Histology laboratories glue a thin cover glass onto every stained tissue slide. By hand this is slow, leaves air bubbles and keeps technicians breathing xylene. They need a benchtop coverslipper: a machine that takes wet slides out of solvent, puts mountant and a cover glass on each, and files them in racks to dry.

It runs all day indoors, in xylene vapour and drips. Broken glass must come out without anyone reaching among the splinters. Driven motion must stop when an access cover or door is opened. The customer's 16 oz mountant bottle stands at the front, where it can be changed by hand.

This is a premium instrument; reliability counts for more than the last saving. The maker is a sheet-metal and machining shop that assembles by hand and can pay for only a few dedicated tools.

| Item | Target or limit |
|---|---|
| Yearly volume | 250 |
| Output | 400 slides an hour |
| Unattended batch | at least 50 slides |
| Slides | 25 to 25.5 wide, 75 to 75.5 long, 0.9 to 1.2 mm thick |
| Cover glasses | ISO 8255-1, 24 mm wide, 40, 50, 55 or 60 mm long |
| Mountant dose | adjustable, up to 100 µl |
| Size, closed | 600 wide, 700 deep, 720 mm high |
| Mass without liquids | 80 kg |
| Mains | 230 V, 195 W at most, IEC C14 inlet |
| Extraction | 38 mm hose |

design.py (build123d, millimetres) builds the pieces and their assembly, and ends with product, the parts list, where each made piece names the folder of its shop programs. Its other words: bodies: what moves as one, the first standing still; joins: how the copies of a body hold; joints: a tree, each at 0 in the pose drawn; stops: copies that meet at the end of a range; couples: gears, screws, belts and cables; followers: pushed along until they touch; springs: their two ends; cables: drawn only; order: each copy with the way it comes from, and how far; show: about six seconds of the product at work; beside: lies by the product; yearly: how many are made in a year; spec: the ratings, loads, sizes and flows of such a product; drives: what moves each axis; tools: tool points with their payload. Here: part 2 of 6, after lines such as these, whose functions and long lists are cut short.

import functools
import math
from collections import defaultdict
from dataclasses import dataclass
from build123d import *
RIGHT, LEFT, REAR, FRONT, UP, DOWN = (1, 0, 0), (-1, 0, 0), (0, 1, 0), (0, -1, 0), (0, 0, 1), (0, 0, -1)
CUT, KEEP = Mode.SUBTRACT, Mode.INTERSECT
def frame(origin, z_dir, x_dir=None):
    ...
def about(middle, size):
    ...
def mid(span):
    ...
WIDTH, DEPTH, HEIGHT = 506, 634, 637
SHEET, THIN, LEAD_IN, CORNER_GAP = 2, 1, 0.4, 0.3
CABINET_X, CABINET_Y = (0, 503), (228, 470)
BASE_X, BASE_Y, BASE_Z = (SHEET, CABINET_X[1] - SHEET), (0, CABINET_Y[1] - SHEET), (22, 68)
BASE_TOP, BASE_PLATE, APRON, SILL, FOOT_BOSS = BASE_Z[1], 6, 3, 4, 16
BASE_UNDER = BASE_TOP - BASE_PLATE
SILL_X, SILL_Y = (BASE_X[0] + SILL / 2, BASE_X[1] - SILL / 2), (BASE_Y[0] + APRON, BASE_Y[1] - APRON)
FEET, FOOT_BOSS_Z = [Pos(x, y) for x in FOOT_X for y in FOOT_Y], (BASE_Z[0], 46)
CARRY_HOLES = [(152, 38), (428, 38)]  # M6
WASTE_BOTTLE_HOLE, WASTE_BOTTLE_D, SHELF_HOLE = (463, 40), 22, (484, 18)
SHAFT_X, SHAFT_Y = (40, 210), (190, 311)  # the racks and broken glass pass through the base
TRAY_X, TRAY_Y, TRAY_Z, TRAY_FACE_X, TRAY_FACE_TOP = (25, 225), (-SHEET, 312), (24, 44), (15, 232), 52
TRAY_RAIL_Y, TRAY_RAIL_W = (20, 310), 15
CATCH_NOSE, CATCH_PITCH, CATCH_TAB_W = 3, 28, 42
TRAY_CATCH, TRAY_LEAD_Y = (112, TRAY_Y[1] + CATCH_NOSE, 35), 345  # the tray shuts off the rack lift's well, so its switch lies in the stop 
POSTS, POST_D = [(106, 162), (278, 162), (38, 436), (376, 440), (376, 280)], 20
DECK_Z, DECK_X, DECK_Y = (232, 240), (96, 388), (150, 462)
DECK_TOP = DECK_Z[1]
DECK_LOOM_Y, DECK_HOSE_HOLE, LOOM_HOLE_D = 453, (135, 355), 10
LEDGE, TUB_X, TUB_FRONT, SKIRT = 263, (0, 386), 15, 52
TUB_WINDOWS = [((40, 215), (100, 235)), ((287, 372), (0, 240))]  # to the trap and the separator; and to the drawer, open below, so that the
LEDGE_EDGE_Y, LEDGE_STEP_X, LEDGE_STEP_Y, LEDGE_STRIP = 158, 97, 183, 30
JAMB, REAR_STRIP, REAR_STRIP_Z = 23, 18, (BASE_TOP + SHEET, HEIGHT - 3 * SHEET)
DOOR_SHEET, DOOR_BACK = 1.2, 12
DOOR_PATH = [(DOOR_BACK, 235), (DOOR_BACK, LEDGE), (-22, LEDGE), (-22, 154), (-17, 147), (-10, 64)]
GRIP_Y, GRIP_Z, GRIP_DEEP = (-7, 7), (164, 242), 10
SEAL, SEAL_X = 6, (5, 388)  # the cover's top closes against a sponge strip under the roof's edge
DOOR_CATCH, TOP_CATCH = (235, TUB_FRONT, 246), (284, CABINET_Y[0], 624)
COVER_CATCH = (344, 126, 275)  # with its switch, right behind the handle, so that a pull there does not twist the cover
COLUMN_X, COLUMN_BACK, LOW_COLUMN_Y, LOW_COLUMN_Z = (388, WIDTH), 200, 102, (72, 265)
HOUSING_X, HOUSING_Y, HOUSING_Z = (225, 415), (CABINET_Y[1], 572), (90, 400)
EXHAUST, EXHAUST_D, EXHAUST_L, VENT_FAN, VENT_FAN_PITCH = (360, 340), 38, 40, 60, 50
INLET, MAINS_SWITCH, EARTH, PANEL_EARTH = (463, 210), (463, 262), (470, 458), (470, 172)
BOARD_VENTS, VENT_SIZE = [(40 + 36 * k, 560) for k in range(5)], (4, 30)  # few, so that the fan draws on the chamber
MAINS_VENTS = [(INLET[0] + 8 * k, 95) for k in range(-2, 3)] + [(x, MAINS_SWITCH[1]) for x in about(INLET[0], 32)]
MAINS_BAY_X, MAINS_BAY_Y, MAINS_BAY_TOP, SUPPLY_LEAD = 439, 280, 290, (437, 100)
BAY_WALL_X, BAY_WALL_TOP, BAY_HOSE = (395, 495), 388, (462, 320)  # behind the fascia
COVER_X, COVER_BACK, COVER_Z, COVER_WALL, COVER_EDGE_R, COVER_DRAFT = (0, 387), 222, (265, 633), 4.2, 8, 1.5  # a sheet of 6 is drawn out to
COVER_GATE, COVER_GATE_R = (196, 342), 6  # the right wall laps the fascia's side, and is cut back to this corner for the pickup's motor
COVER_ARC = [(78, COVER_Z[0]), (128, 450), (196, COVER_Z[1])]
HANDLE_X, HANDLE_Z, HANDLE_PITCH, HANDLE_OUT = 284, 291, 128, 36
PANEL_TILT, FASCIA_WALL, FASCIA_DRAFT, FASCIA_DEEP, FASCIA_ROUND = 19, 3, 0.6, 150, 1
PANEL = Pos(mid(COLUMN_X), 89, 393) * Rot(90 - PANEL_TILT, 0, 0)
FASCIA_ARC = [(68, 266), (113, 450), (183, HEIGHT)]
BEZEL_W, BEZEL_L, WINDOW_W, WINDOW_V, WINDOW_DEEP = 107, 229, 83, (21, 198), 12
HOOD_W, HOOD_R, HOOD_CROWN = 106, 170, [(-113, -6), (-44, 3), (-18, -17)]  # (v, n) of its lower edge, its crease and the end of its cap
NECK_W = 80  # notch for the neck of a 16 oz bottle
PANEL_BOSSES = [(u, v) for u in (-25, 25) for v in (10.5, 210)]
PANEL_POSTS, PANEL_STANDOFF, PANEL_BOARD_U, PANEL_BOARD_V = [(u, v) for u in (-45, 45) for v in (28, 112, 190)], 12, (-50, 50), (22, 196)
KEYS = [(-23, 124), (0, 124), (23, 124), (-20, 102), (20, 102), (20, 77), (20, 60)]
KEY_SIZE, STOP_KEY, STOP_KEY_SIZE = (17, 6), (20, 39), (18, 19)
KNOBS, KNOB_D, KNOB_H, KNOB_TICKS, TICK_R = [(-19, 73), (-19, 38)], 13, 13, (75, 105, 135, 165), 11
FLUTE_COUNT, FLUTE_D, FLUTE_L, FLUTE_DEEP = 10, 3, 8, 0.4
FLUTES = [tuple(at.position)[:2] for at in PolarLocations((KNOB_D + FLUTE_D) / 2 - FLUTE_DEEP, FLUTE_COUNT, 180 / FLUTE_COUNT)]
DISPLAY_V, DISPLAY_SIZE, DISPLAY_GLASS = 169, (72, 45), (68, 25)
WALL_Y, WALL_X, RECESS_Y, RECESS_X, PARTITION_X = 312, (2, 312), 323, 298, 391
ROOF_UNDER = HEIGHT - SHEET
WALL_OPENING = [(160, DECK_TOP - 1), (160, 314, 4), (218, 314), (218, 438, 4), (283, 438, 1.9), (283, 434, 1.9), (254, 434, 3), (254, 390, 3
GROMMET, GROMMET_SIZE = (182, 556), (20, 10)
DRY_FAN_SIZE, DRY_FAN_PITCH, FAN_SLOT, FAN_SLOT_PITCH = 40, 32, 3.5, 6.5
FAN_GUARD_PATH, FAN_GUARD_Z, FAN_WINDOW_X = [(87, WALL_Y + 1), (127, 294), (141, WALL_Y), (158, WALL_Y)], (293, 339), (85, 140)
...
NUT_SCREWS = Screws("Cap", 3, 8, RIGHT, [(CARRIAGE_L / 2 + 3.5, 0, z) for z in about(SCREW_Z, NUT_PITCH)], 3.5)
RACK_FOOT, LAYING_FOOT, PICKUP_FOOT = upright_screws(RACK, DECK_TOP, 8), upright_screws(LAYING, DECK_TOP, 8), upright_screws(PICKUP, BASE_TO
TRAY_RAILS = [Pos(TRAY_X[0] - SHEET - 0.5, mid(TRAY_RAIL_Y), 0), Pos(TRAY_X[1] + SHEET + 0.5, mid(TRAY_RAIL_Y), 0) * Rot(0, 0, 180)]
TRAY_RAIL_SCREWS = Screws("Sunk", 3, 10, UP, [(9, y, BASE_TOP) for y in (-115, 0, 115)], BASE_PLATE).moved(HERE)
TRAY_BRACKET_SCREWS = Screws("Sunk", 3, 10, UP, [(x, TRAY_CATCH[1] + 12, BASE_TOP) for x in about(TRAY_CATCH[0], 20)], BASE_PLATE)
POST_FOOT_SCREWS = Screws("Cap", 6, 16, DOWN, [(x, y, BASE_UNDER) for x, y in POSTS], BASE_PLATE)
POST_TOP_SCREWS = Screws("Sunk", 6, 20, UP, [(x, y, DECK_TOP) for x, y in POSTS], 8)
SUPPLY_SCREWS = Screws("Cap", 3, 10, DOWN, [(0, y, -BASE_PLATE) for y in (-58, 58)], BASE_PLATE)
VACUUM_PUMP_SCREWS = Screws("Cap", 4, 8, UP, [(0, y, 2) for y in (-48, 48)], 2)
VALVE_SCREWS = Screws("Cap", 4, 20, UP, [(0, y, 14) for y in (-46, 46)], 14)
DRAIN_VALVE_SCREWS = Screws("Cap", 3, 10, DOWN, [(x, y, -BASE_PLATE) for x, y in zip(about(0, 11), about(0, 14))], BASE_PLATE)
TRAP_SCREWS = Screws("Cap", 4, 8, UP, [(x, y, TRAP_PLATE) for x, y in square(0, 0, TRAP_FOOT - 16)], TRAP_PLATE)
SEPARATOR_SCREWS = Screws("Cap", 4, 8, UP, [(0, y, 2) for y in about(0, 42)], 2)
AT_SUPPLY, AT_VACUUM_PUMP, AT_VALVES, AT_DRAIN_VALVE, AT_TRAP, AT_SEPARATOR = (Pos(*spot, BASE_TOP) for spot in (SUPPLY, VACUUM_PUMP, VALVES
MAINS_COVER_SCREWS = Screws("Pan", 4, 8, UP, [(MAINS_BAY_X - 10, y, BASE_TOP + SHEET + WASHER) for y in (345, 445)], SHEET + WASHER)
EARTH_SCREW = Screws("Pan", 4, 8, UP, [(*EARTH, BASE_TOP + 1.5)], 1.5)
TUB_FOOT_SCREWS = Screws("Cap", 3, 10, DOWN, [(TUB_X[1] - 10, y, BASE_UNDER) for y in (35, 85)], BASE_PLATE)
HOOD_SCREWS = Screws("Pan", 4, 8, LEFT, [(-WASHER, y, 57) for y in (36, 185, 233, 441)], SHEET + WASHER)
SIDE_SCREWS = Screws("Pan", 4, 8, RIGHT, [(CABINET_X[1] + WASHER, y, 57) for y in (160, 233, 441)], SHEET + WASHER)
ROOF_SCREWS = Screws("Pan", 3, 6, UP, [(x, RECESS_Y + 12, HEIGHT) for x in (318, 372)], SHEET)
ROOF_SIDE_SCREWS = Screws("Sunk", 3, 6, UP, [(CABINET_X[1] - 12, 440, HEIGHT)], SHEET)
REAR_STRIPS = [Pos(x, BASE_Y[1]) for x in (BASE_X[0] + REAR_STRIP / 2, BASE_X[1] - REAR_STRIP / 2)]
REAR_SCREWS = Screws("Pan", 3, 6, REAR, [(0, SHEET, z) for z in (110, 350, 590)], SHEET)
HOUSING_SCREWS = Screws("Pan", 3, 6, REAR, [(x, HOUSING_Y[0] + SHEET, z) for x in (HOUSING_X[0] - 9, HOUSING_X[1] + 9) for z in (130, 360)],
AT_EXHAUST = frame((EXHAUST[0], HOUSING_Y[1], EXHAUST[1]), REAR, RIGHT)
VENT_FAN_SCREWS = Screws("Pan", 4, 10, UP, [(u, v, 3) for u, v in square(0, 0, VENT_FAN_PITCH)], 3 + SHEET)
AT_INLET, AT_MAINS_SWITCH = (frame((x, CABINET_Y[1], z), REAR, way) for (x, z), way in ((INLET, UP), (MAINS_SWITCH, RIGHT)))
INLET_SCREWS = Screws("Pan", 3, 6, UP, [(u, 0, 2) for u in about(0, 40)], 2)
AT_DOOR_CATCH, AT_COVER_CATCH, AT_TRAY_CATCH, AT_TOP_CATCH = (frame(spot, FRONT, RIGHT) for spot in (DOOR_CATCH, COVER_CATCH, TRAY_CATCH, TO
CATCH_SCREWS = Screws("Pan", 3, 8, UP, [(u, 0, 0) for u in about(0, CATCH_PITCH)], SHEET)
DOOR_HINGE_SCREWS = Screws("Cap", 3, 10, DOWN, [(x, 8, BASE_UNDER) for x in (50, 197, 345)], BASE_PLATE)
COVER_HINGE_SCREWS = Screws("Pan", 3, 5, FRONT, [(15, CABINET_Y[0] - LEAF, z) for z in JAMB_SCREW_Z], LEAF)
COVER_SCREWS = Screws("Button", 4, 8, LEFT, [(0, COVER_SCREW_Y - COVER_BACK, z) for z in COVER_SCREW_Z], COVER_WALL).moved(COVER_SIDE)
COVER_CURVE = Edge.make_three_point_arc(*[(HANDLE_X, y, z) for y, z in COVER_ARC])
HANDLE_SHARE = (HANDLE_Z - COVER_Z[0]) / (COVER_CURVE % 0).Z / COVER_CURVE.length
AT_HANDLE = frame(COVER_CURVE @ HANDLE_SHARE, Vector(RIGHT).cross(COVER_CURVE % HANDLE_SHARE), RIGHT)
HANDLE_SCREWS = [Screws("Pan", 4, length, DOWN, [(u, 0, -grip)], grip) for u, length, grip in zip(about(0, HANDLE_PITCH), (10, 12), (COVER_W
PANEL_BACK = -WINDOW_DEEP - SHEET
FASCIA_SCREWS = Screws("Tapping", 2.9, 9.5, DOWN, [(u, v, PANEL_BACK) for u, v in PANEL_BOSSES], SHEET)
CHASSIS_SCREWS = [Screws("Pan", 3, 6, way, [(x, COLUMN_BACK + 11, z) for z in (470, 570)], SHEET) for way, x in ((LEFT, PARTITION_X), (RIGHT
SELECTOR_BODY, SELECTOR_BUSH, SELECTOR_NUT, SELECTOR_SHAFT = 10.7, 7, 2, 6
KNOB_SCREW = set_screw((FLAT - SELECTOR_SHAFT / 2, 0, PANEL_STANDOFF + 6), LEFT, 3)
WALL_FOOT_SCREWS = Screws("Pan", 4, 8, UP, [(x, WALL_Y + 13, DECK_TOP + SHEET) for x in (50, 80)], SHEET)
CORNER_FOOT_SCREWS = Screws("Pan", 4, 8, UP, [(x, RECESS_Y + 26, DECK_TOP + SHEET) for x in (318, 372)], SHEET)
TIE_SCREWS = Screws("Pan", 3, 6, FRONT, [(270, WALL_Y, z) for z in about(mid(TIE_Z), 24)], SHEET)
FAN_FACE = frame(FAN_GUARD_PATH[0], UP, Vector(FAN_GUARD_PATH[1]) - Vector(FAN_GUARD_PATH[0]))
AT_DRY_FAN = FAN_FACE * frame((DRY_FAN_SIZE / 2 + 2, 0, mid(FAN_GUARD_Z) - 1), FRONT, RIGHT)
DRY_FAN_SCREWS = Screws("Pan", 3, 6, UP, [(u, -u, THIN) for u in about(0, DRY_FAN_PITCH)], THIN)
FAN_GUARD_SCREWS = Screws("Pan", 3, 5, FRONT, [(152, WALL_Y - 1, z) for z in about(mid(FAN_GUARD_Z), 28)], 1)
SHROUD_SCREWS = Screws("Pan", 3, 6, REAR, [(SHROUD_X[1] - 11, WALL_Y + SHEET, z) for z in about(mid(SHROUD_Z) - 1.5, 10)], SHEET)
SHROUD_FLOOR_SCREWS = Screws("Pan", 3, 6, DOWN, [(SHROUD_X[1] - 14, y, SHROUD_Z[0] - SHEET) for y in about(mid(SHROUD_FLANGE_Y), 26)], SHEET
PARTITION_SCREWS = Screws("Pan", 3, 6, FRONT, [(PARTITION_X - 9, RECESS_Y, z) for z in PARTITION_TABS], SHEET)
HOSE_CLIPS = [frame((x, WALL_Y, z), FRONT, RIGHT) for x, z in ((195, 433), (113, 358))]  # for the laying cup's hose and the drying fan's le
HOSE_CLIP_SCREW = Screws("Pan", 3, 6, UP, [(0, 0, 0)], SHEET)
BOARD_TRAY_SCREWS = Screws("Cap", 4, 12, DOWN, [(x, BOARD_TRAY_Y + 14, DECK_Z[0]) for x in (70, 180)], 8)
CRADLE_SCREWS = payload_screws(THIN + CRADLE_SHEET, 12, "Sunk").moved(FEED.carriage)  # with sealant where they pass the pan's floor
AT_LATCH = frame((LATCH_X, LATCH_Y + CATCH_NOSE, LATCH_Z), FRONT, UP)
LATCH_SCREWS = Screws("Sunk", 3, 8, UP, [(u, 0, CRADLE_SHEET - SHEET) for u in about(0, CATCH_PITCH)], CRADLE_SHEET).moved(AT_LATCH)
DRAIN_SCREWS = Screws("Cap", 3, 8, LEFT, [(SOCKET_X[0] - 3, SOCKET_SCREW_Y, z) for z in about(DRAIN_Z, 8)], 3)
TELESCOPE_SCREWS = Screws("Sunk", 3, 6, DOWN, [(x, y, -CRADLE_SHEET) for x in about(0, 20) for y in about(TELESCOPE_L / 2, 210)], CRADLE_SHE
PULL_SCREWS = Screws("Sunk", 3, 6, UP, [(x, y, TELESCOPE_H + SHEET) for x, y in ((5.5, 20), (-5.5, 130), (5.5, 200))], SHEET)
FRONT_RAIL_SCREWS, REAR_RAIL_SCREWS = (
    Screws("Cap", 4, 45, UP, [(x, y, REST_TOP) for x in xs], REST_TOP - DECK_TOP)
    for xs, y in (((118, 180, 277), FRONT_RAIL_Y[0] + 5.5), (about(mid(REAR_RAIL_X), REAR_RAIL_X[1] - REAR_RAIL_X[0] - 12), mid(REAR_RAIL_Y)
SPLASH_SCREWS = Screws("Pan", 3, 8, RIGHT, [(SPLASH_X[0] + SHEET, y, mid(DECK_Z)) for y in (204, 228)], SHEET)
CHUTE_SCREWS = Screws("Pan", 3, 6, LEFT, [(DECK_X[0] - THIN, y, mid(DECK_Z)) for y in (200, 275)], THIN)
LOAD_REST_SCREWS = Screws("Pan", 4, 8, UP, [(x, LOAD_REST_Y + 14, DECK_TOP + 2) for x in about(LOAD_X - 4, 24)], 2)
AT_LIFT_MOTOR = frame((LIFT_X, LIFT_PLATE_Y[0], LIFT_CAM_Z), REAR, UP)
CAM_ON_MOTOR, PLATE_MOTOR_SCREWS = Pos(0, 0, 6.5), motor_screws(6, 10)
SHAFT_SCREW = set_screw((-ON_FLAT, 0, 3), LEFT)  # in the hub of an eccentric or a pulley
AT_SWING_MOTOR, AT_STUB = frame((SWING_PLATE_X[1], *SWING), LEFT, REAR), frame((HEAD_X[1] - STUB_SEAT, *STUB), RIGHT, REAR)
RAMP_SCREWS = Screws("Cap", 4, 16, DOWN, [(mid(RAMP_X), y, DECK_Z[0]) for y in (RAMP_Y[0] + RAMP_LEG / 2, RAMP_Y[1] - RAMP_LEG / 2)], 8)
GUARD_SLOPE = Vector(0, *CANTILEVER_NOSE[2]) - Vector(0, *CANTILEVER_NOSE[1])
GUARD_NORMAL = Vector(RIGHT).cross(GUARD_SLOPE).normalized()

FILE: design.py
GUARD_SCREWS = [Screws("Pan", 3, 6, FRONT, [(mid(CANTILEVER_X), CANTILEVER_NOSE[0][0] - 1, 294)], 1),
                Screws("Pan", 3, 6, tuple(GUARD_NORMAL), [tuple(Vector(mid(CANTILEVER_X), *CANTILEVER_NOSE[1]) + GUARD_SLOPE * 0.6 + GUARD_NORMAL)], 1)]
ARM_SCREW = set_screw((mid(ARM_X), PIVOT[0], PIVOT[1] - ON_FLAT), DOWN)
STEM_BRACKET_SCREWS = Screws("Pan", 3, 12, FRONT, [(mid((ARM_TAB_X, ARM_X[0])), ARM_TAB_Y[0], z) for z in about(mid(ARM_TAB_Z), 13)], 6)
AT_STEM = Pos(COVERING_X, STEM_Y, CUP_Z)
AT_NIPPLE = Pos(COVERING_X, STEM_Y, STEM_BRACKET_Z[1] + 16)
AT_TABLE_MOTOR = Pos(*TABLE_PIVOT, DECK_Z[0])
TABLE_MOTOR_SCREWS = motor_screws(8 + SLEEVE_FLANGE, 16).moved(AT_TABLE_MOTOR)
SPINDLE_H, SPINDLE_D = TABLE_Z[0] - DECK_TOP - 1, 16
SPINDLE_SCREW = set_screw((0, -ON_FLAT, 5 - SPINDLE_H), FRONT)
TABLE_SCREWS = Screws("Cap", 3, 10, UP, [(0, y, TABLE_T) for y in about(0, 8)], TABLE_T)
HOLDER_STOP_SCREW = Screws("Pan", 3, 8, UP, [(0, STOP_L - 5, STOP_FOOT)], STOP_FOOT)
BAFFLE_SCREWS = Screws("Pan", 4, 8, UP, [(x, BAFFLE_Y[1] + 11, DECK_TOP + THIN) for x in about(mid(BAFFLE_X), 36)], THIN)

# In the racks and the pump
CARRIER_SCREWS = payload_screws(CARRIER, 10, "Sunk").moved(RACK.carriage)
RACK_GUIDE_SCREWS = Screws("Sunk", 3, 8, RIGHT, [(4.7, y, 0) for y in (-12, 30)], 4.7)
COMB_SCREWS = Screws("Pan", 3, 6, RIGHT, [(THIN + COMB_SHEET, 0, z) for z in about(RACK_H / 2, 40)], THIN + COMB_SHEET)
MAGNET_SCREW = Screws("Sunk", 3, 8, UP, [(0, 0, MAGNET_H - 0.2)], MAGNET_H - 0.2)
RACK_HANDLE_SCREWS = Screws("Pan", 3, 10, LEFT, [(-4.7, RACK_HANDLE_Y[1] - 6, z) for z in about(RACK_H / 2, 48)], 4.7)
AT_PUMP_MOTOR = frame((PARTITION_X + SHEET, *PUMP_CAM), LEFT, DOWN)
AT_PUMP_BEARING = AT_PUMP_MOTOR * CAM_ON_MOTOR * Pos(-CAM_THROW, 0, 6.5)
AT_ROCKER_ROLLER = frame((PLUNGER[0] + BEARING_W / 2, PLUNGER[1], ROCKER_ROLLER_Z), LEFT)
AT_PUMP_STUDS = [frame((PUMP_PLATE_X[0], *stud_), LEFT) for stud_ in PUMP_STUDS]
STUD_L = PUMP_PLATE_X[0] - PUMP_GUARD_X - SHEET
PUMP_STUD_SCREW = Screws("Cap", 3, 12, DOWN, [(0, 0, -PUMP_PLATE - SHEET)], PUMP_PLATE + SHEET)
PUMP_GUARD_FACE_SCREW = Screws("Pan", 3, 6, UP, [(0, 0, STUD_L + SHEET)], SHEET)
PUMP_HEAD_SCREWS = Screws("Cap", 3, 12, RIGHT, [(PARTITION_X + SHEET, y, mid(PUMP_HEAD_Z)) for y in about(mid(PUMP_HEAD_Y), 36)], PUMP_PLATE + SHEET)
PUMP_PLATE_SCREWS = Screws("Pan", 3, 8, FRONT, [(PUMP_FLANGE_X + 7, RECESS_Y - PUMP_PLATE, z) for z in about(mid(PUMP_PLATE_Z), 93)], PUMP_PLATE)
PUMP_GUARD_SCREWS = Screws("Pan", 3, 6, RIGHT, [(PARTITION_X + SHEET, 240, z) for z in about(mid(PUMP_GUARD_TAB_Z), 40)], SHEET)
LUBE_BRACKET_SCREWS = Screws("Pan", 3, 6, REAR, [(x, RECESS_Y + SHEET, 476) for x in about(LUBE[0], 24)], SHEET)
LUBE_CUP_SCREW = Screws("Pan", 3, 6, DOWN, [(*LUBE, LUBE_SHELF - SHEET)], SHEET)

# The motors, turned so that their sockets are free, and their shafts, turned with the flat to the set screw
CAM_MOTORS = [AT_LIFT_MOTOR * Rot(0, 0, 180), AT_PUMP_MOTOR * Rot(0, 0, -90), AT_TABLE_MOTOR * Rot(0, 0, 90), AT_SWING_MOTOR * Rot(0, 0, 180)]
CAM_SHAFTS = [AT_LIFT_MOTOR, AT_PUMP_MOTOR, AT_TABLE_MOTOR * Rot(0, 0, 90 - TABLE_PARKED), AT_SWING_MOTOR]


def fix_axis(axis):
    """The holes that a straight axis needs in its bed."""
    rail_screws(axis).tap(axis.bed)
    SENSOR_SCREWS.moved(axis.at()).tap(axis.bed)
    bracket_screws(axis.bed).moved(axis.at(), *[axis.at(axis.screw_l)] * axis.end_bearing).clear()


# ======== Base
def make_base_plate():
    with BuildPart() as plate:
        through = (BASE_UNDER, BASE_TOP)
        block(BASE_X, SILL_Y, through)
        block(SHAFT_X, SHAFT_Y, through, 6, mode=CUT)
        holes("z", through, [WASTE_BOTTLE_HOLE], WASTE_BOTTLE_D)
        holes("z", through, [SHELF_HOLE], 4)
        holes("z", through, [(TRAY_CATCH[0], TRAY_LEAD_Y)], LOOM_HOLE_D)
        fix_axis(FEED)
        for screws in (TRAY_RAIL_SCREWS.moved(*TRAY_RAILS), POST_FOOT_SCREWS, PICKUP_FOOT, SUPPLY_SCREWS.moved(AT_SUPPLY), TUB_FOOT_SCREWS, DOOR_HINGE_SCREWS,
                       TRAY_BRACKET_SCREWS, DRAIN_VALVE_SCREWS.moved(AT_DRAIN_VALVE)):
            screws.clear()
        for screws in (VACUUM_PUMP_SCREWS.moved(AT_VACUUM_PUMP), VALVE_SCREWS.moved(AT_VALVES), TRAP_SCREWS.moved(AT_TRAP), SEPARATOR_SCREWS.moved(AT_SEPARATOR), MAINS_COVER_SCREWS, EARTH_SCREW):
            screws.tap(BASE_PLATE)
    return plate.part


def sill(x, panel_screws):
    """A skirt under the base plate's edge; with the aprons it makes the base a pan."""
    with BuildPart() as skirt:
        block(about(x, SILL), SILL_Y, (BASE_Z[0], BASE_UNDER))
        holes("x", about(x, SILL), CARRY_HOLES, 6)
        panel_screws.tap(SILL)
    return skirt.part


def make_left_sill():
    return sill(SILL_X[0], HOOD_SCREWS)


def make_right_sill():
    return sill(SILL_X[1], SIDE_SCREWS)


def make_foot_boss():
    with BuildPart() as boss:
        pads("z", FOOT_BOSS_Z, [(0, 0)], (FOOT_BOSS, FOOT_BOSS))
        holes("z", FOOT_BOSS_Z, [(0, 0)], 8)
    return boss.part


def make_apron():
    with BuildPart() as apron:
        block(BASE_X, (0, APRON), BASE_Z, 1, "y")
        block((TRAY_X[0] - 1, TRAY_X[1] + 1), (0, APRON), (0, TRAY_Z[1] + 2), 2, "y", CUT)
    return apron.part


def make_tray_rail():
    with BuildPart() as rail:
        low = TRAY_Z[0] - SHEET
        folded("y", about(0, TRAY_RAIL_Y[1] - TRAY_RAIL_Y[0]), [(TRAY_RAIL_W, BASE_UNDER), (0, BASE_UNDER), (0, low), (TRAY_RAIL_W, low)])
        TRAY_RAIL_SCREWS.clinch()
    return rail.part


def make_debris_tray():
    with BuildPart() as tray:
        (x0, x1), (y0, y1), (z0, z1), bend = TRAY_X, TRAY_Y, TRAY_Z, 2 * SHEET
        folded("x", (x0 + bend, x1 - bend), [(y0, TRAY_FACE_TOP), (y0, z0), (y1, z0), (y1, z1)])
        folded("y", (y0 + 2 * bend, y1 - bend), [(x0, z1), (x0, z0), (x1, z0), (x1, z1)])
        block(TRAY_FACE_X, (y0, y0 + SHEET), (z0 + bend, TRAY_FACE_TOP), 3, "y")
        block(TRAY_X, (y1 - SHEET, y1), (z0 + bend, z1))
        for x in (x0, x1 - SHEET):  # the sides run on to the end walls, so that no splinter falls out
            block((x, x + SHEET), (y0 + SHEET + 0.5, y1 - SHEET - 0.5), (z0 + bend, z1))
    return tray.part


def make_tray_bracket():
    """Hangs under the base, and carries the catch that the debris tray's rear wall meets."""
    with BuildPart() as bracket:
        x, y, z = TRAY_CATCH
        folded("x", about(x, CATCH_TAB_W), [(y + 20, BASE_UNDER), (y, BASE_UNDER), (y, z - 9)])
        fix_catch(AT_TRAY_CATCH)
        TRAY_BRACKET_SCREWS.clinch()
    return bracket.part


# ======== Casing
def make_tub():
    """Front wall and ledge. Tub, hood, jamb and their strips are welded into one cabinet, and the seams are ground flush before the coat."""
    with BuildPart() as tub:
        (x0, x1), right, bend, top = (TUB_X[0] + SHEET, TUB_X[1] - SHEET), TUB_X[1], 2 * SHEET, (LEDGE - SHEET, LEDGE)
        past_panel, back = LOW_COLUMN_Y + SHEET + 0.5, CABINET_Y[0] + SHEET
        prism("z", top, [(x0, TUB_FRONT + bend), (x1 - CORNER_GAP, TUB_FRONT + bend), (x1 - CORNER_GAP, past_panel), (right, past_panel), (right, LEDGE_EDGE_Y), (LEDGE_STEP_X, LEDGE_EDGE_Y, 3),
                         (LEDGE_STEP_X, LEDGE_STEP_Y, 3), (LEDGE_STRIP, LEDGE_STEP_Y, 3), (LEDGE_STRIP, back), (x0, back)])
        folded("x", (x0, x1), [(LOW_COLUMN_Y - CORNER_GAP, LEDGE), (TUB_FRONT, LEDGE), (TUB_FRONT, BASE_TOP + 5)])
        for x, z in TUB_WINDOWS:
            block(x, (TUB_FRONT, TUB_FRONT + SHEET), z, 3, "y", CUT)
        x, y, z = COVER_CATCH
        block(about(x, CATCH_TAB_W + 2 * SHEET), (y - bend, LEDGE_EDGE_Y), top, mode=CUT)
        folded("x", about(x, CATCH_TAB_W), [(y - 10, LEDGE), (y, LEDGE), (y, z + 8)], -SHEET)
        fix_catch(AT_DOOR_CATCH)
        fix_catch(AT_COVER_CATCH)
    return tub.part


def make_tub_end():
    """Closes the tub toward the bottle bay, and stands on the base."""
    with BuildPart() as end:
        x, back, bend = TUB_X[1], LOW_COLUMN_Y - CORNER_GAP, 2 * SHEET
        prism("x", (x - SHEET, x), [(TUB_FRONT, BASE_TOP + bend), (back, BASE_TOP + bend), (back, LEDGE), (TUB_FRONT, LEDGE, bend)])
        folded("y", (TUB_FRONT, back), [(x - 18, BASE_TOP), (x, BASE_TOP), (x, BASE_TOP + 10)])
        TUB_FOOT_SCREWS.clinch()
    return end.part


def fix_catch(at, t=SHEET, screws=None):
    pads("z", (-SHEET, t - SHEET), [(0, 0)], (15, 8), 1, CUT, at)
    (screws or CATCH_SCREWS.moved(at)).clear()


def make_hood():
    """The whole left side and the roof, in one sheet."""
    with BuildPart() as hood:
        (x0, x1), (y0, y1), bend, roof = CABINET_X, (CABINET_Y[0], BASE_Y[1]), 2 * SHEET, (ROOF_UNDER, HEIGHT)
        folded("y", (y0, y1), [(x1, HEIGHT), (x0, HEIGHT), (x0, SKIRT)])
        prism("x", (x0, x0 + SHEET), [(TUB_FRONT, SKIRT, 1), (y0, SKIRT), (y0, LEDGE), (TUB_FRONT, LEDGE, bend)])
        block(SEAL_X, (COVER_BACK, y0), roof)
        block((COLUMN_X[0], x1), (COLUMN_BACK + CORNER_GAP, y0), roof)
        for screws in (HOOD_SCREWS, ROOF_SCREWS, ROOF_SIDE_SCREWS):
            screws.clear()
    return hood.part


def make_jamb():
    """Carries the cover's hinge."""
    with BuildPart() as jamb:
        x, y = CABINET_X[0] + SHEET, CABINET_Y[0]
        prism("y", (y, y + SHEET), [(x, LEDGE), (JAMB, LEDGE), (JAMB, ROOF_UNDER), (x, ROOF_UNDER, SHEET)])
        COVER_HINGE_SCREWS.clinch()
    return jamb.part


def make_catch_tab():
    """Hangs from the roof, and carries the catch for the cover's top."""
    with BuildPart() as tab:
        (x0, x1), y, low = about(TOP_CATCH[0], CATCH_TAB_W), TOP_CATCH[1], TOP_CATCH[2] - 8
        prism("y", (y, y + SHEET), [(x0, ROOF_UNDER), (x0, low, 2), (x1, low, 2), (x1, ROOF_UNDER)])
        fix_catch(AT_TOP_CATCH)
    return tab.part


def make_rear_strip():
    """Inside the rear edge of each side; the rear panel is screwed to it."""
    with BuildPart() as strip:
        block(about(0, REAR_STRIP), (-SHEET, 0), REAR_STRIP_Z)
        REAR_SCREWS.clinch()
    return strip.part


def make_right_panel():
    """Right side, with the back wall of the bottle bay, which runs on up to the panel chassis and shuts the bay off from the machine."""
    with BuildPart() as panel:
        x1, y1, bend, corner = CABINET_X[1], BASE_Y[1], 2 * SHEET, 5
        start = LOW_COLUMN_Y + corner + SHEET
        prism("x", (x1 - SHEET, x1), [(start, SKIRT), (y1, SKIRT), (y1, ROOF_UNDER - bend), (COLUMN_BACK + 0.3, ROOF_UNDER - bend), (COLUMN_BACK + 0.3, LOW_COLUMN_Z[1], 2), (start, LOW_COLUMN_Z[1])])
        folded("z", LOW_COLUMN_Z, [(TUB_X[1] - SHEET, LOW_COLUMN_Y), (x1, LOW_COLUMN_Y), (x1, start + 10)], r=corner)
        folded("y", (COLUMN_BACK + 0.3, y1), [(x1, ROOF_UNDER - 10), (x1, ROOF_UNDER), (x1 - 20, ROOF_UNDER)])
        block(BAY_WALL_X, (LOW_COLUMN_Y, LOW_COLUMN_Y + SHEET), (LOW_COLUMN_Z[1] - 10, BAY_WALL_TOP), 3, "y")
        block((TUB_X[1] - SHEET, COLUMN_X[0]), (LOW_COLUMN_Y, LOW_COLUMN_Y + SHEET), (LEDGE, LOW_COLUMN_Z[1]), mode=CUT)  # the cover swings over it
        holes("y", (LOW_COLUMN_Y, LOW_COLUMN_Y + SHEET), [BAY_HOSE], LOOM_HOLE_D)
        SIDE_SCREWS.clear()
        CHASSIS_SCREWS[1].clear()
        ROOF_SIDE_SCREWS.clinch()
    return panel.part

def make_rear_panel():
    with BuildPart() as panel:
        through = (BASE_Y[1], CABINET_Y[1])
        block(CABINET_X, through, (SKIRT, HEIGHT), 2, "y")
        block((HOUSING_X[0] + 8, HOUSING_X[1] - 8), through, (HOUSING_Z[0] + 8, HOUSING_Z[1] - 8), 6, "y", CUT)
        pads("y", through, BOARD_VENTS + MAINS_VENTS, VENT_SIZE, 1.9, CUT)
        pads("y", through, [INLET], (32.5, 28.5), 2, CUT)  # IEC 60320 C14 inlet with fuse drawer
        pads("y", through, [MAINS_SWITCH], (19.2, 13), mode=CUT)
        holes("y", through, [PANEL_EARTH], 3.98)  # the earth stud is pressed into bare metal
        REAR_SCREWS.moved(*REAR_STRIPS).clear()
        HOUSING_SCREWS.clinch()
        INLET_SCREWS.moved(AT_INLET).clinch()
    return panel.part


def make_mains_cover():
    """Shuts inlet, switch, supply and their wires into the rear right corner, away from the solvent; room air comes in by vents of their own.
    Both walls stand on the base, in a bead of solvent-proof sealant that also fills the bend's relief."""
    with BuildPart() as cover:
        x0, x1, y0, y1, top, bend = MAINS_BAY_X, CABINET_X[1] - SHEET - 0.3, MAINS_BAY_Y, BASE_Y[1] - 0.3, MAINS_BAY_TOP, 2 * SHEET
        foot_y = MAINS_COVER_SCREWS.heads[0][1] - 15  # the flange begins behind the pickup column
        folded("y", (y0 + bend, y1), [(x0 + SHEET, BASE_TOP + bend), (x0 + SHEET, top - SHEET), (x1, top - SHEET)])
        folded("y", (foot_y, y1), [(x0 - 16, BASE_TOP), (x0 + SHEET, BASE_TOP), (x0 + SHEET, BASE_TOP + 10)])
        folded("z", (BASE_TOP, top - bend), [(x0, foot_y - SHEET), (x0, y0), (x1, y0)])
        block((x0 + bend + 1, x1), (y0, y0 + SHEET), (BASE_TOP, top - SHEET - 0.3))
        block((x0 + bend + 1, x1), (y0, y0 + 10), (top - SHEET, top))
        block((x1 - REAR_STRIP - 1, x1), (y1 - bend, y1), (top - SHEET, top), mode=CUT)  # for the rear strip
        holes("x", (x0, x0 + SHEET), [SUPPLY_LEAD], LOOM_HOLE_D)
        MAINS_COVER_SCREWS.clear()
    return cover.part


def make_rear_housing():  # room for the drawer's overrun, the nozzle motor and the fan
    with BuildPart() as housing:
        (x0, x1), (y0, y1) = HOUSING_X, HOUSING_Y
        folded("z", HOUSING_Z, [(x1 + 16, y0), (x1 - SHEET, y0), (x1 - SHEET, y1 - SHEET), (x0 + SHEET, y1 - SHEET), (x0 + SHEET, y0), (x0 - 16, y0)], -SHEET)
        holes("y", (y1 - SHEET, y1), [EXHAUST], VENT_FAN - 4)
        HOUSING_SCREWS.clear()
        VENT_FAN_SCREWS.moved(AT_EXHAUST).clear()
    return housing.part


def make_housing_end():
    with BuildPart() as end:
        x0, x1, y0, y1 = HOUSING_X[0] + SHEET, HOUSING_X[1] - SHEET, HOUSING_Y[0] + 1, HOUSING_Y[1] - SHEET
        prism("z", (0, SHEET), [(x0, y0), (x1, y0), (x1, y1, SHEET), (x0, y1, SHEET)])
    return end.part


def make_exhaust_spigot():  # for a 38 mm hose
    with BuildPart() as spigot:
        pads("z", (0, 3), [(0, 0)], (VENT_FAN, VENT_FAN), 5)
        turned([(0, 0), (VENT_FAN - 1, 0), (VENT_FAN - 1, 3), (EXHAUST_D, 16), (EXHAUST_D, EXHAUST_L - 1), (EXHAUST_D - 1, EXHAUST_L), (0, EXHAUST_L)])
        turned([(0, 0), (VENT_FAN - 4, 0), (EXHAUST_D - 4, 15), (EXHAUST_D - 4, EXHAUST_L), (0, EXHAUST_L)], CUT)
        for bar in ((EXHAUST_D - 4.5, 1.6), (1.6, EXHAUST_D - 4.5)):  # keep a finger from the fan
            pads("z", (EXHAUST_L - 5, EXHAUST_L), [(0, v) if bar[0] > bar[1] else (v, 0) for v in about(0, 11)], bar)
        VENT_FAN_SCREWS.clear()
    return spigot.part


def make_door_skin():
    with BuildPart() as skin:
        folded("x", (TUB_X[0] + SHEET, TUB_X[1] - SHEET), DOOR_PATH, DOOR_SHEET)
    return skin.part


def make_door_end():
    with BuildPart() as end:
        bend, low = 2 * DOOR_SHEET, DOOR_PATH[-1]
        prism("x", (0, SHEET), [*((*p, bend) for p in DOOR_PATH[1:3]), *DOOR_PATH[3:], (low[0] + 3, low[1]), (-2, BASE_TOP + 1), (DOOR_BACK, BASE_TOP + 1)])
        block((0, SHEET), GRIP_Y, GRIP_Z, 1, "x", CUT)
    return end.part


def make_grip_pocket():
    with BuildPart() as pocket:
        size = (GRIP_Y[1] - GRIP_Y[0], GRIP_Z[1] - GRIP_Z[0])
        pads("z", (0, GRIP_DEEP + 2), [(0, 0)], (size[0] + 6, size[1] + 6), 3)
        pads("z", (0, GRIP_DEEP), [(0, 0)], size, 1, CUT)
    return pocket.part


def cover_body(inset=0, past=0):
    """The cover's shape as a solid, less a wall; past runs it on beyond the trimmed edges."""
    # Its sides and its top lean, to come off the forming tool
    lean, arc = math.tan(math.radians(COVER_DRAFT)), Edge.make_three_point_arc(*COVER_ARC)
    back, deep, right = COVER_BACK + past, COVER_BACK + past, COVER_X[1] - inset - COVER_GATE[0] * lean
    with BuildPart() as body:
        rods("x", (-10, WIDTH), [tuple(arc.arc_center)[:2]], 2 * (arc.radius - inset))
        top, left = COVER_Z[1] + past * lean - inset, COVER_X[0] - past * lean + inset
        prism("x", (-10, WIDTH), [(back, top), (0, top - deep * lean), (0, COVER_Z[0] - 40), (back, COVER_Z[0] - 40)], KEEP)
        prism("z", (0, HEIGHT + 10), [(left, back), (left + deep * lean, 0), (right, 0), (right + deep * lean, back)], KEEP)
        front = body.faces().filter_by(GeomType.CYLINDER)[0]
        crown = body.faces().sort_by(Axis.Z)[-1]
        rounded = [e for e in {*front.edges(), *crown.edges()} if e.center().Z > COVER_Z[0] and e.center().Y < back - 1]
        fillet(rounded, COVER_EDGE_R - inset)
    return body.part


def make_cover():
    with BuildPart() as cover:
        add(cover_body(0, 5))
        add(cover_body(COVER_WALL, 10), mode=CUT)
        block((COVER_X[0] - 5, WIDTH), (0, COVER_BACK), (COVER_Z[0], HEIGHT), mode=KEEP)
        block(about(COVER_X[1], 20), (COVER_GATE[0], COVER_BACK + 20), (COVER_Z[0] - 20, COVER_GATE[1]), COVER_GATE_R, "x", CUT)
        COVER_SCREWS.clear()
        holes("z", (-COVER_WALL - 1, 1), [(u, 0) for u in about(0, HANDLE_PITCH)], CLEARANCE[4], AT_HANDLE)
    return cover.part


def make_cover_strike():
    with BuildPart() as strike:
        y, lean = TOP_CATCH[1] - CATCH_NOSE, math.tan(math.radians(COVER_DRAFT))
        under = COVER_Z[1] - COVER_WALL + (y - COVER_BACK) * lean
        folded("x", about(TOP_CATCH[0], 20), [(y, TOP_CATCH[2] - 7), (y, under), (y - 20, under - 20 * lean)])
    return strike.part


def make_handle_strike():
    """Takes the pull from the handle's screw straight to the catch."""
    with BuildPart() as strike:
        screw_ = HANDLE_SCREWS[1].moved(AT_HANDLE)
        inside, up = (AT_HANDLE * Pos(0, 0, -COVER_WALL)).position, COVER_CURVE % HANDLE_SHARE
        y, low = COVER_CATCH[1] - CATCH_NOSE, COVER_Z[0] + 1.5
        top, heel = inside + up * 8, inside + up * ((low - inside.Z) / up.Z)
        folded("x", about(screw_.heads[0][0], 24), [(top.Y, top.Z), (heel.Y, low), (y, low), (y, COVER_CATCH[2] + 4)])
        screw_.clear()
    return strike.part


# ======== Fascia: it is drawn out of its mould along n
def on_panel(y, z):
    """(v, n) of a place in the machine's side view."""
    spot = (PANEL.inverse() * Pos(0, y, z)).position
    return spot.Y, spot.Z


def fascia_side_walls(inset):  # they lean, to come out of the mould
    half, lean = (COLUMN_X[1] - COLUMN_X[0]) / 2 - inset, math.tan(math.radians(FASCIA_DRAFT))
    prism("y", (-300, 400), [(-half, -FASCIA_DEEP), (half, -FASCIA_DEEP), (half - lean * (FASCIA_DEEP + 20), 20), (lean * (FASCIA_DEEP + 20) - half, 20)], KEEP)


def bottle_hood(inset):
    """A crowned face under a mitred cap."""
    (v0, n0), (v1, n1), (v2, n2) = HOOD_CROWN
    with BuildPart() as hood:
        for v, n in ((v0 - 5, n0), (v1 - inset / 2, n1), (v2 - inset / 2, n2)):
            with BuildSketch(Plane.XZ.offset(-v)):
                with Locations((0, n - inset - HOOD_R)):
                    Circle(HOOD_R)
        loft(ruled=True)
        drafted((HOOD_W - 2 * inset, 120), v0 + inset + 60, 5, -30, 1, 5 - inset, KEEP)
        if inset:
            crown, cap = hood.faces().filter_by(lambda face: face.normal_at().Z > 0.5).sort_by(Axis.Y)
            fillet([e for e in crown.edges() + cap.edges() if abs(e.center().X) > 1 or e.center().Y < v0 + 2 * inset], FASCIA_ROUND)  # all but the crease and the cap's end
    return hood.part


@functools.cache
def fascia_body(inset=0):
    """The outer shape as a solid; with an inset, the room behind the wall."""
    arc = Edge.make_three_point_arc(*[on_panel(*p) for p in FASCIA_ARC])
    top, low, back = HEIGHT - inset, FASCIA_ARC[0][1], COLUMN_BACK
    with BuildPart() as body:
        rods("x", about(0, 200), [tuple(arc.arc_center)[:2]], 2 * (arc.radius - inset))
        prism("x", about(0, 200), [on_panel(0, low - 20), on_panel(back + 15, low - 20), on_panel(back + 15, top), on_panel(0, top)], KEEP)
        fascia_side_walls(inset)
        placed = lambda shape: (PANEL * Pos(shape.center())).position
        fillet([e for e in body.edges() if placed(e).Z > low and placed(e).Y < back + 10 and abs(e.center().Z + FASCIA_DEEP) > 1], 4 - inset)
        prism("x", about(0, 200), [on_panel(0, low), on_panel(back, low), on_panel(back, HEIGHT + 5), on_panel(0, HEIGHT + 5)], KEEP)
        drafted((BEZEL_W - 2 * inset, BEZEL_L - 2 * inset), BEZEL_L / 2, -inset, -WINDOW_DEEP - 2, 1, 1.5)
        add(bottle_hood(inset))
    return body.part


def fascia_room():
    """What the mould's core fills."""
    with BuildPart() as room:
        add(fascia_body(FASCIA_WALL))
        window_l = WINDOW_V[1] - WINDOW_V[0]
        drafted((WINDOW_W + 5, window_l + 5), mid(WINDOW_V), 0, -WINDOW_DEEP, -5, 4.5, CUT)
        fillet(room.faces().filter_by(Plane.XY).sort_by(Axis.Z)[-1].edges(), FASCIA_ROUND)
        for u, v in PANEL_BOSSES:
            turned([(8, 0), (7, -WINDOW_DEEP), (2.3, -WINDOW_DEEP), (2.2, -FASCIA_WALL), (0, -FASCIA_WALL), (0, 0)], CUT, Pos(u, v))
    return room.part


def fascia_skin():
    """What the mould's cavity leaves free."""
    with BuildPart() as skin:
        add(fascia_body())
        drafted((WINDOW_W, WINDOW_V[1] - WINDOW_V[0]), mid(WINDOW_V), 0, -WINDOW_DEEP, -5, 2, CUT)
        fillet(skin.faces().filter_by(Plane.XY).sort_by(Axis.Z)[-1].inner_wires()[0].edges(), 2)
        drafted((NECK_W, 60), HOOD_CROWN[0][0] - 29.7, 5, -35, -4, 5, CUT)
    return skin.part


def make_fascia():
    with BuildPart() as fascia:
        add(fascia_skin())
        add(fascia_room(), mode=CUT)
    return fascia.part


def make_panel_chassis():
    with BuildPart() as chassis:
        half, face = CABINET_X[1] - SHEET - mid(COLUMN_X), (PANEL_BACK, -WINDOW_DEEP)
        folded("y", (4, 216), [(half, -120), (half, face[1]), (-half, face[1]), (-half, -120)])
        prism("x", about(0, 200), [on_panel(COLUMN_BACK + 20, 700), on_panel(COLUMN_BACK + 20, 455), (4, -32), (0, -32), (0, -200), (300, -200)], CUT)
        pads("z", face, KEYS, (KEY_SIZE[0] + 0.6, KEY_SIZE[1] + 0.6), 3, CUT)
        pads("z", face, [STOP_KEY], (STOP_KEY_SIZE[0] + 0.6, STOP_KEY_SIZE[1] + 0.6), 3, CUT)
        pads("z", face, [(0, DISPLAY_V)], (DISPLAY_SIZE[0] + 0.6, DISPLAY_SIZE[1] + 0.6), 1, CUT)
        holes("z", face, KNOBS, SELECTOR_BUSH + 0.2)
        holes("z", face, PANEL_POSTS, 4.2)
        for u, v in KNOBS:
            for angle in KNOB_TICKS:
                pads("z", (face[1] - 0.3, face[1]), [(TICK_R, 0)], (2.5, 0.4), mode=CUT, at=Pos(u, v) * Rot(0, 0, angle))
        FASCIA_SCREWS.clear()
        for screws in CHASSIS_SCREWS:
            screws.moved(PANEL.inverse()).clinch()
    return chassis.part


def make_knob():
    with BuildPart() as knob:
        z0, z1, bore = PANEL_STANDOFF + SELECTOR_NUT + 0.5, PANEL_STANDOFF + 1 + KNOB_H, SELECTOR_SHAFT + 0.02
        turned([(bore + 2 * LEAD_IN, z0), (KNOB_D, z0), (KNOB_D, z1 - 1), (KNOB_D - 2, z1), (0, z1), (0, z0 + 8), (bore, z0 + 8), (bore, z0 + LEAD_IN)])
        holes("z", (z1 - FLUTE_L, z1), FLUTES, FLUTE_D)
        pads("z", (z1 - 0.3, z1), [(3.5, 0)], (5, 0.6), mode=CUT, at=Rot(0, 0, KNOB_TICKS[0]))  # points to the first tick
        tap_for_set_screw(KNOB_SCREW, (KNOB_D - SELECTOR_SHAFT) / 2 + FLAT)
    return knob.part


def make_siphon_guide():
    with BuildPart() as guide:
        folded("x", (0, 38), [(0, 12), (0, 0), (-52, 0)], -THIN)
        block((0, 118), (-1, 0), (2, 12), 3, "y")
        prism("z", (0, 1), [(-1, -30), (0, -30), (0, -52, 18.9), (38, -52, 18.9), (38, -30), (39, -30), (39, -53), (-1, -53)], CUT)
        for angle in (45, 135):
            pads("z", (0, 1), [(0, 0)], (28, 6), 1, CUT, Pos(19, -31) * Rot(0, 0, angle))
    return guide.part


# ======== Chamber
def make_chamber_wall():
    with BuildPart() as wall:
        through, bend = (WALL_Y, WALL_Y + SHEET), 2 * SHEET
        block(WALL_X, through, (DECK_TOP + bend, ROOF_UNDER - bend))
        folded("x", (WALL_X[0] + 4, BAFFLE_X[0] - 2), [(WALL_Y, DECK_TOP + 10), (WALL_Y, DECK_TOP), (WALL_Y + 22, DECK_TOP)])
        folded("x", (WALL_X[0] + 4, RECESS_X - 4), [(WALL_Y + 12, ROOF_UNDER), (WALL_Y, ROOF_UNDER), (WALL_Y, ROOF_UNDER - 10)])
        block((WALL_X[1] - 10, WALL_X[1] + 12), through, WALL_TAB_Z, 3, "y")
        prism("y", through, WALL_OPENING, CUT)
        pads("y", through, [GROMMET], GROMMET_SIZE, 4.9, CUT)
        block(FAN_WINDOW_X, through, (FAN_GUARD_Z[0] - 1, FAN_GUARD_Z[1] + 0.5), 1, "y", CUT)
        pads("y", through, [RACK_LEAD_HOLE], PLUG_HOLE, 4.9, CUT)
        holes("y", through, [RACK_SENSOR], 8.4)
        for screws in (WALL_FOOT_SCREWS, TIE_SCREWS, SHROUD_SCREWS, HOSE_CLIP_SCREW.moved(*HOSE_CLIPS)):
            screws.clear()
        FAN_GUARD_SCREWS.clinch()
    return wall.part


def make_chamber_corner():
    """The recessed part of the rear wall."""
    with BuildPart() as corner:
        bend, back = 2 * SHEET, RECESS_Y + SHEET
        block((RECESS_X, PARTITION_X - SHEET), (RECESS_Y, back), (DECK_TOP + bend, ROOF_UNDER - bend))
        folded("x", (RECESS_X, PARTITION_X - 4), [(RECESS_Y + 20, ROOF_UNDER), (RECESS_Y, ROOF_UNDER), (RECESS_Y, DECK_TOP), (RECESS_Y + 34, DECK_TOP)])
        folded("z", TIE_Z, [(RECESS_X + 5, back), (RECESS_X - 4, back), (RECESS_X - 15, WALL_Y + bend), (258, WALL_Y + bend)])
        for screws in (CORNER_FOOT_SCREWS, PARTITION_SCREWS, LUBE_BRACKET_SCREWS):
            screws.clear()
        for screws in (TIE_SCREWS, ROOF_SCREWS, PUMP_PLATE_SCREWS):
            screws.clinch()
    return corner.part


def make_partition():
    """Between the chamber and the control column; two tabs reach behind the rear wall."""
    with BuildPart() as partition:
        through, behind = (PARTITION_X, PARTITION_X + SHEET), RECESS_Y + 2 * SHEET
        block(through, (COLUMN_BACK + 0.3, RECESS_Y), (DECK_TOP + 1, ROOF_UNDER - 1))
        for z in PARTITION_TABS:
            folded("z", about(z, 16), [(through[1], RECESS_Y - 10), (through[1], behind), (PARTITION_X - 16, behind)])
        block(through, (COLUMN_BACK - 10, PICKUP_GATE[0]), (0, PICKUP_GATE[1]), 6, "x", CUT)
        holes("x", through, [(PLUNGER[1], SIPHON_Z)], LOOM_HOLE_D)
        holes("x", through, [PUMP_CAM], PILOT_D + 0.2)  # NEMA 17 pilot
        for screws in (CHASSIS_SCREWS[0], PUMP_GUARD_SCREWS, PLATE_MOTOR_SCREWS.moved(AT_PUMP_MOTOR), PUMP_HEAD_SCREWS, PUMP_STUD_SCREW.moved(*AT_PUMP_STUDS)):
            screws.clear()
        PARTITION_SCREWS.clinch()
    return partition.part


def make_fan_guard():
    """The drying fan is screwed behind its slotted face, and so blows at the racks."""
    with BuildPart() as guard:
        (z0, z1), length = FAN_GUARD_Z, math.dist(*FAN_GUARD_PATH[:2])
        folded("z", (z0, z1 - 2), FAN_GUARD_PATH, -THIN)
        folded("x", (0, length - 3), [(-1, z1 - 10), (-1, z1), (20, z1)], -THIN, at=FAN_FACE)
        block((length - 4, length - 0.5), (2.5, 20), (z1 - THIN, z1), at=FAN_FACE)
        prism("z", (z1 - THIN, z1), [(-1, 5), (8, 5), (length - 5, 20), (length - 5, 21), (-1, 21)], CUT, FAN_FACE)
        for k, span in enumerate(((-16, 9), *[(-17, 17)] * 3, (-9, 16)), -2):  # the outer slots stop short of the screws
            block(about(k * FAN_SLOT_PITCH, FAN_SLOT), span, (0, THIN), 1.7, "z", CUT, AT_DRY_FAN)
        DRY_FAN_SCREWS.moved(AT_DRY_FAN).clear()
        FAN_GUARD_SCREWS.clear()
    return guard.part


def make_motor_shroud():
    with BuildPart() as shroud:
        (x0, x1), (y0, y1), low = SHROUD_X, SHROUD_FLANGE_Y, SHROUD_Z[0]
        folded("z", SHROUD_Z, [(x0, SHROUD_Y), (x1, SHROUD_Y), (x1, WALL_Y), (x1 - 17, WALL_Y)])
        block((x1 - SHEET, x1), (y0 - 1, y1 + 1), (low, low + 2 * SHEET), mode=CUT)
        folded("y", SHROUD_FLANGE_Y, [(x1 - 22, low), (x1, low), (x1, low + 15)])
        SHROUD_SCREWS.clinch()
        SHROUD_FLOOR_SCREWS.clinch()
    return shroud.part


def make_shroud_floor():
    """Shuts the shroud from below, round the rack motor; it comes off to reach the motor's plug."""
    with BuildPart() as floor:
        (x0, x1), left, front, motor, back = SHROUD_FLOOR_X, SHROUD_X[0], SHROUD_Y - 1, RACK.origin[1] - SCREW_Z - NEMA17 / 2 - 1, WALL_Y - 1
        prism("z", (SHROUD_Z[0] - SHEET, SHROUD_Z[0]), [(left, front), (x1, front, 2), (x1, back), (x0, back), (x0, motor, 3), (left, motor)])
        SHROUD_FLOOR_SCREWS.clear()
    return floor.part


# ======== Frame
def make_post():
    with BuildPart() as post:
        top, c = DECK_Z[0] - BASE_TOP, 0.5
        turned([(0, 0), (POST_D - 2 * c, 0), (POST_D, c), (POST_D, top - c), (POST_D - 2 * c, top), (0, top)])
        for span in ((0, 16), (top - 16, top)):
            holes("z", span, [(0, 0)], 6)
    return post.part


def make_deck():
    with BuildPart() as deck:
        (x0, x1), (y0, y1), behind_racks, column = DECK_X, DECK_Y, SHAFT_Y[1], about(RACK.origin[0], UPRIGHT_W + 4)
        tongue, tongue_end = about(DISPENSE_X, NEMA17 + 4), NOZZLE.origin[1] + 1
        prism("z", DECK_Z, [(x0, y0, 4), (SPLASH_X[0], y0, 4), (SPLASH_X[0], LOAD_REST_Y - 2, 4), (PICKUP_ARM_X[0] - 6, LOAD_REST_Y - 2, 4), (PICKUP_ARM_X[0] - 6, PICKUP_GATE[0], 4), (x1, PICKUP_GATE[0], 4), (x1, y1, 4),
                            (tongue[1], y1, 4), (tongue[1], tongue_end, 4), (tongue[0], tongue_end, 4), (tongue[0], DECK_LOOM_Y, 4), (column[0], DECK_LOOM_Y, 4),
                            (column[0], RACK.origin[1] - 2, 2), (column[1] - 1, RACK.origin[1] - 2, 2), (column[1] - 1, behind_racks, 2), (x0, behind_racks, 4)])
        block((LIFT_X - STATION_PITCH - 20, LIFT_X + 20), (LIFT_PLATE_Y[1] + 2, BEAM_POST_Y[1] + 4), DECK_Z, 4, mode=CUT)
        holes("z", DECK_Z, [TABLE_PIVOT], PILOT_D + 0.5)
        holes("z", DECK_Z, [DECK_HOSE_HOLE], 2 * LOOM_HOLE_D)
        holes("z", DECK_Z, DRIP_PINS, 2.98)
        fix_axis(TRANSFER)
        fix_axis(NOZZLE)
        for screws in (POST_TOP_SCREWS, RACK_FOOT, LAYING_FOOT, TABLE_MOTOR_SCREWS, RAMP_SCREWS, BOARD_TRAY_SCREWS):
            screws.clear()
        for screws in (FRONT_RAIL_SCREWS, REAR_RAIL_SCREWS, LOAD_REST_SCREWS, WALL_FOOT_SCREWS, CORNER_FOOT_SCREWS, BAFFLE_SCREWS):
            screws.tap(8)
        for screws in (SPLASH_SCREWS, CHUTE_SCREWS):
            screws.tap()
    return deck.part


def upright(axis, floor, foot):
    with BuildPart() as bar:
        block((0, axis.origin[2] - floor), about(0, UPRIGHT_W), (-UPRIGHT, 0), at=axis.at())
        fix_axis(axis)
        foot.tap()
    return bar.part


def make_rack_column():
    return upright(RACK, DECK_TOP, RACK_FOOT)


def make_laying_pillar():
    return upright(LAYING, DECK_TOP, LAYING_FOOT)


def make_pickup_column():
    return upright(PICKUP, BASE_TOP, PICKUP_FOOT)


# ======== Pieces that the six straight axes share
def make_motor_bracket():
    with BuildPart() as bracket:
        prism("x", (0, BRACKET), [(-NEMA17 / 2, 0, 1), (NEMA17 / 2, 0, 1), (NEMA17 / 2, SCREW_Z + NEMA17 / 2, 4), (-NEMA17 / 2, SCREW_Z + NEMA17 / 2, 4)])
        seat((0, 0, SCREW_Z), LEFT, PILOT_BORE, BRACKET)  # NEMA 17 pilot
        AXIS_MOTOR_SCREWS.clear()
        bracket_screws(UPRIGHT).tap(11)
    return bracket.part


def make_bearing_bracket():
    with BuildPart() as bracket:
        half = UPRIGHT_W / 2
        prism("x", (0, BRACKET), [(-half, 0, 1), (half, 0, 1), (half, SCREW_Z + 13, 8), (-half, SCREW_Z + 13, 8)])
        seat((0, 0, SCREW_Z), LEFT, END_BEARING[2] - PRESS, BEARING_W)
        holes("x", (0, BRACKET), [(0, SCREW_Z)], END_BEARING[2] - 3)
        bracket_screws(UPRIGHT).tap(11)
    return bracket.part


def make_carriage():
    with BuildPart() as carriage:
        half = CARRIAGE_L / 2
        block((-half, half), about(0, CARRIAGE_W), (BLOCK_TOP, CARRIAGE_TOP), 2)
        prism("z", (BLOCK_TOP, BLOCK_TOP + 6), [(1 - half, 7), (-half, 7), (-half, 1, 4.5), (-half - 15, 1), (-half - 15, -1), (-half, -1, 4.5), (-half, -7), (1 - half, -7)])  # breaks the home sensor's beam
        holes("x", (-half, half), [(0, SCREW_Z)], 10.5)
        BLOCK_SCREWS.clear(CARRIAGE_TOP - 40)
        NUT_SCREWS.tap()
        payload_screws(0, 8).tap()
    return carriage.part


def make_eccentric():
    """Lifts the walking beam."""
    with BuildPart() as cam:
        rods("z", (0, 6), [(0, 0)], 14)
        rods("z", (6, 12), [(-CAM_THROW, 0)], CAM_D)
        seat((0, 0, 0), DOWN, SHAFT_BORE, 12)
        tap_for_set_screw(SHAFT_SCREW, 7 - ON_FLAT)
    return cam.part

# ======== Drawer
def make_spill_pan():
    with BuildPart() as pan:
        (x0, x1), (y0, y1), (z0, z1) = SPILL_X, SPILL_Y, SPILL_Z
        folded("y", (y0 + THIN, y1 - THIN), [(x0, z1), (x0, z0), (x1, z0), (x1, z1)], THIN)
        CRADLE_SCREWS.clear()
    return pan.part


def make_spill_pan_end():
    with BuildPart() as end:
        (x0, x1), (z0, z1), r = SPILL_X, SPILL_Z, 2 * THIN
        prism("y", (0, THIN), [(x0, z1), (x0, z0, r), (x1, z0, r), (x1, z1)])
    return end.part


def make_cradle():
    with BuildPart() as cradle:
        block(about(LOAD_X, CRADLE_W), CRADLE_Y, CRADLE_Z, 4)
        folded("y", about(SOCKET_SCREW_Y, 14), [(LOAD_X, CRADLE_Z[1]), (SOCKET_X[0], CRADLE_Z[1]), (SOCKET_X[0], DRAIN_Z + 10)], CRADLE_SHEET)
        ear, y = about(LATCH_X, LATCH_W), LATCH_Y + CATCH_NOSE + SHEET
        block((ear[0], LOAD_X), (y + 2 * CRADLE_SHEET, y + LATCH_EAR), CRADLE_Z)
        folded("x", ear, [(y + LATCH_EAR, CRADLE_Z[1]), (y, CRADLE_Z[1]), (y, LATCH_Z + CATCH_TAB_W / 2)], CRADLE_SHEET)
        fix_catch(AT_LATCH, CRADLE_SHEET, LATCH_SCREWS)
        for screws in (CRADLE_SCREWS, DRAIN_SCREWS, TELESCOPE_SCREWS.moved(AT_TELESCOPE)):
            screws.clear()
    return cradle.part


def make_drawer_pull():
    """Rides on the telescopic slide and carries the trough, which lifts off its two holes for cleaning. The ear on its left is the catch's strike, so its steel is magnetic."""
    with BuildPart() as pull_:
        (y0, y1), top = PULL_Y, DRAWER_Z[0]
        folded("x", about(LOAD_X, DRAWER_W), [(DRAWER_Y[1], top), (y1, top), (y1, PULL_Z[0]), (y0, PULL_Z[0]), (y0, PULL_Z[1])])  # the fingers hook in behind its lip
        wall, (x0, x1) = (y1 - SHEET, y1), about(LOAD_X, DRAWER_W + 2 * PULL_CHEEK_PLAY)
        block((x0, x1), wall, PULL_CHEEK_Z, mode=CUT)
        folded("z", PULL_CHEEK_Z, [(x0, PULL_CHEEK_END), (x0, y1), (x1, y1), (x1, PULL_CHEEK_END)], -SHEET)
        fillet(pull_.edges().filter_by(Axis.X).filter_by_position(Axis.Y, PULL_CHEEK_END - THIN, PULL_CHEEK_END + THIN), 3)
        reliefs = [(x, z) for x in (x0, x1) for z in (PULL_CHEEK_Z[0] - SHEET / 2, PULL_CHEEK_Z[1] + SHEET / 2)]
        pads("y", wall, reliefs, (4 * SHEET, SHEET), 0.9, CUT)
        ear, y = about(LATCH_X, LATCH_W - SHEET), LATCH_Y - SHEET
        block((ear[0], LOAD_X), (y - LATCH_EAR, y - 2 * SHEET), (top - SHEET, top))
        folded("x", ear, [(y - LATCH_EAR, top), (y, top), (y, LATCH_Z + 8)], -SHEET)
        holes("z", (top - SHEET, top), DRAWER_PINS[:1], 4.2)
        pads("z", (top - SHEET, top), DRAWER_PINS[1:], (4.2, 6), 2, CUT)
        PULL_SCREWS.moved(AT_TELESCOPE).clear()
    return pull_.part


def make_drawer_trough():
    with BuildPart() as trough:
        (y0, y1), (z0, z1), lip = DRAWER_Y, DRAWER_Z, 11
        folded("x", about(LOAD_X, DRAWER_W - 2 * DRAWER_SHEET), [(y0, z1), (y0, z0), (y1, z0), (y1, z1), (y1 + lip, z1)], DRAWER_SHEET)
        holes("y", (y1 - DRAWER_SHEET, y1), [(LOAD_X, DRAIN_Z)], 3.2)
    return trough.part


def make_drawer_side():
    with BuildPart() as side:
        block(about(0, DRAWER_SHEET), DRAWER_Y, DRAWER_Z, 2 * DRAWER_SHEET, "x")
    return side.part


def make_drawer_divider():
    """Sets each basket in its bay; it is welded to the floor only, and the solvent flows past its two ends."""
    with BuildPart() as divider:
        half, top = DIVIDER_SIZE[0] / 2, DIVIDER_SIZE[1]
        prism("y", about(0, DRAWER_SHEET), [(-half, 0), (half, 0), (half, top, 5), (-half, top, 5)])
    return divider.part
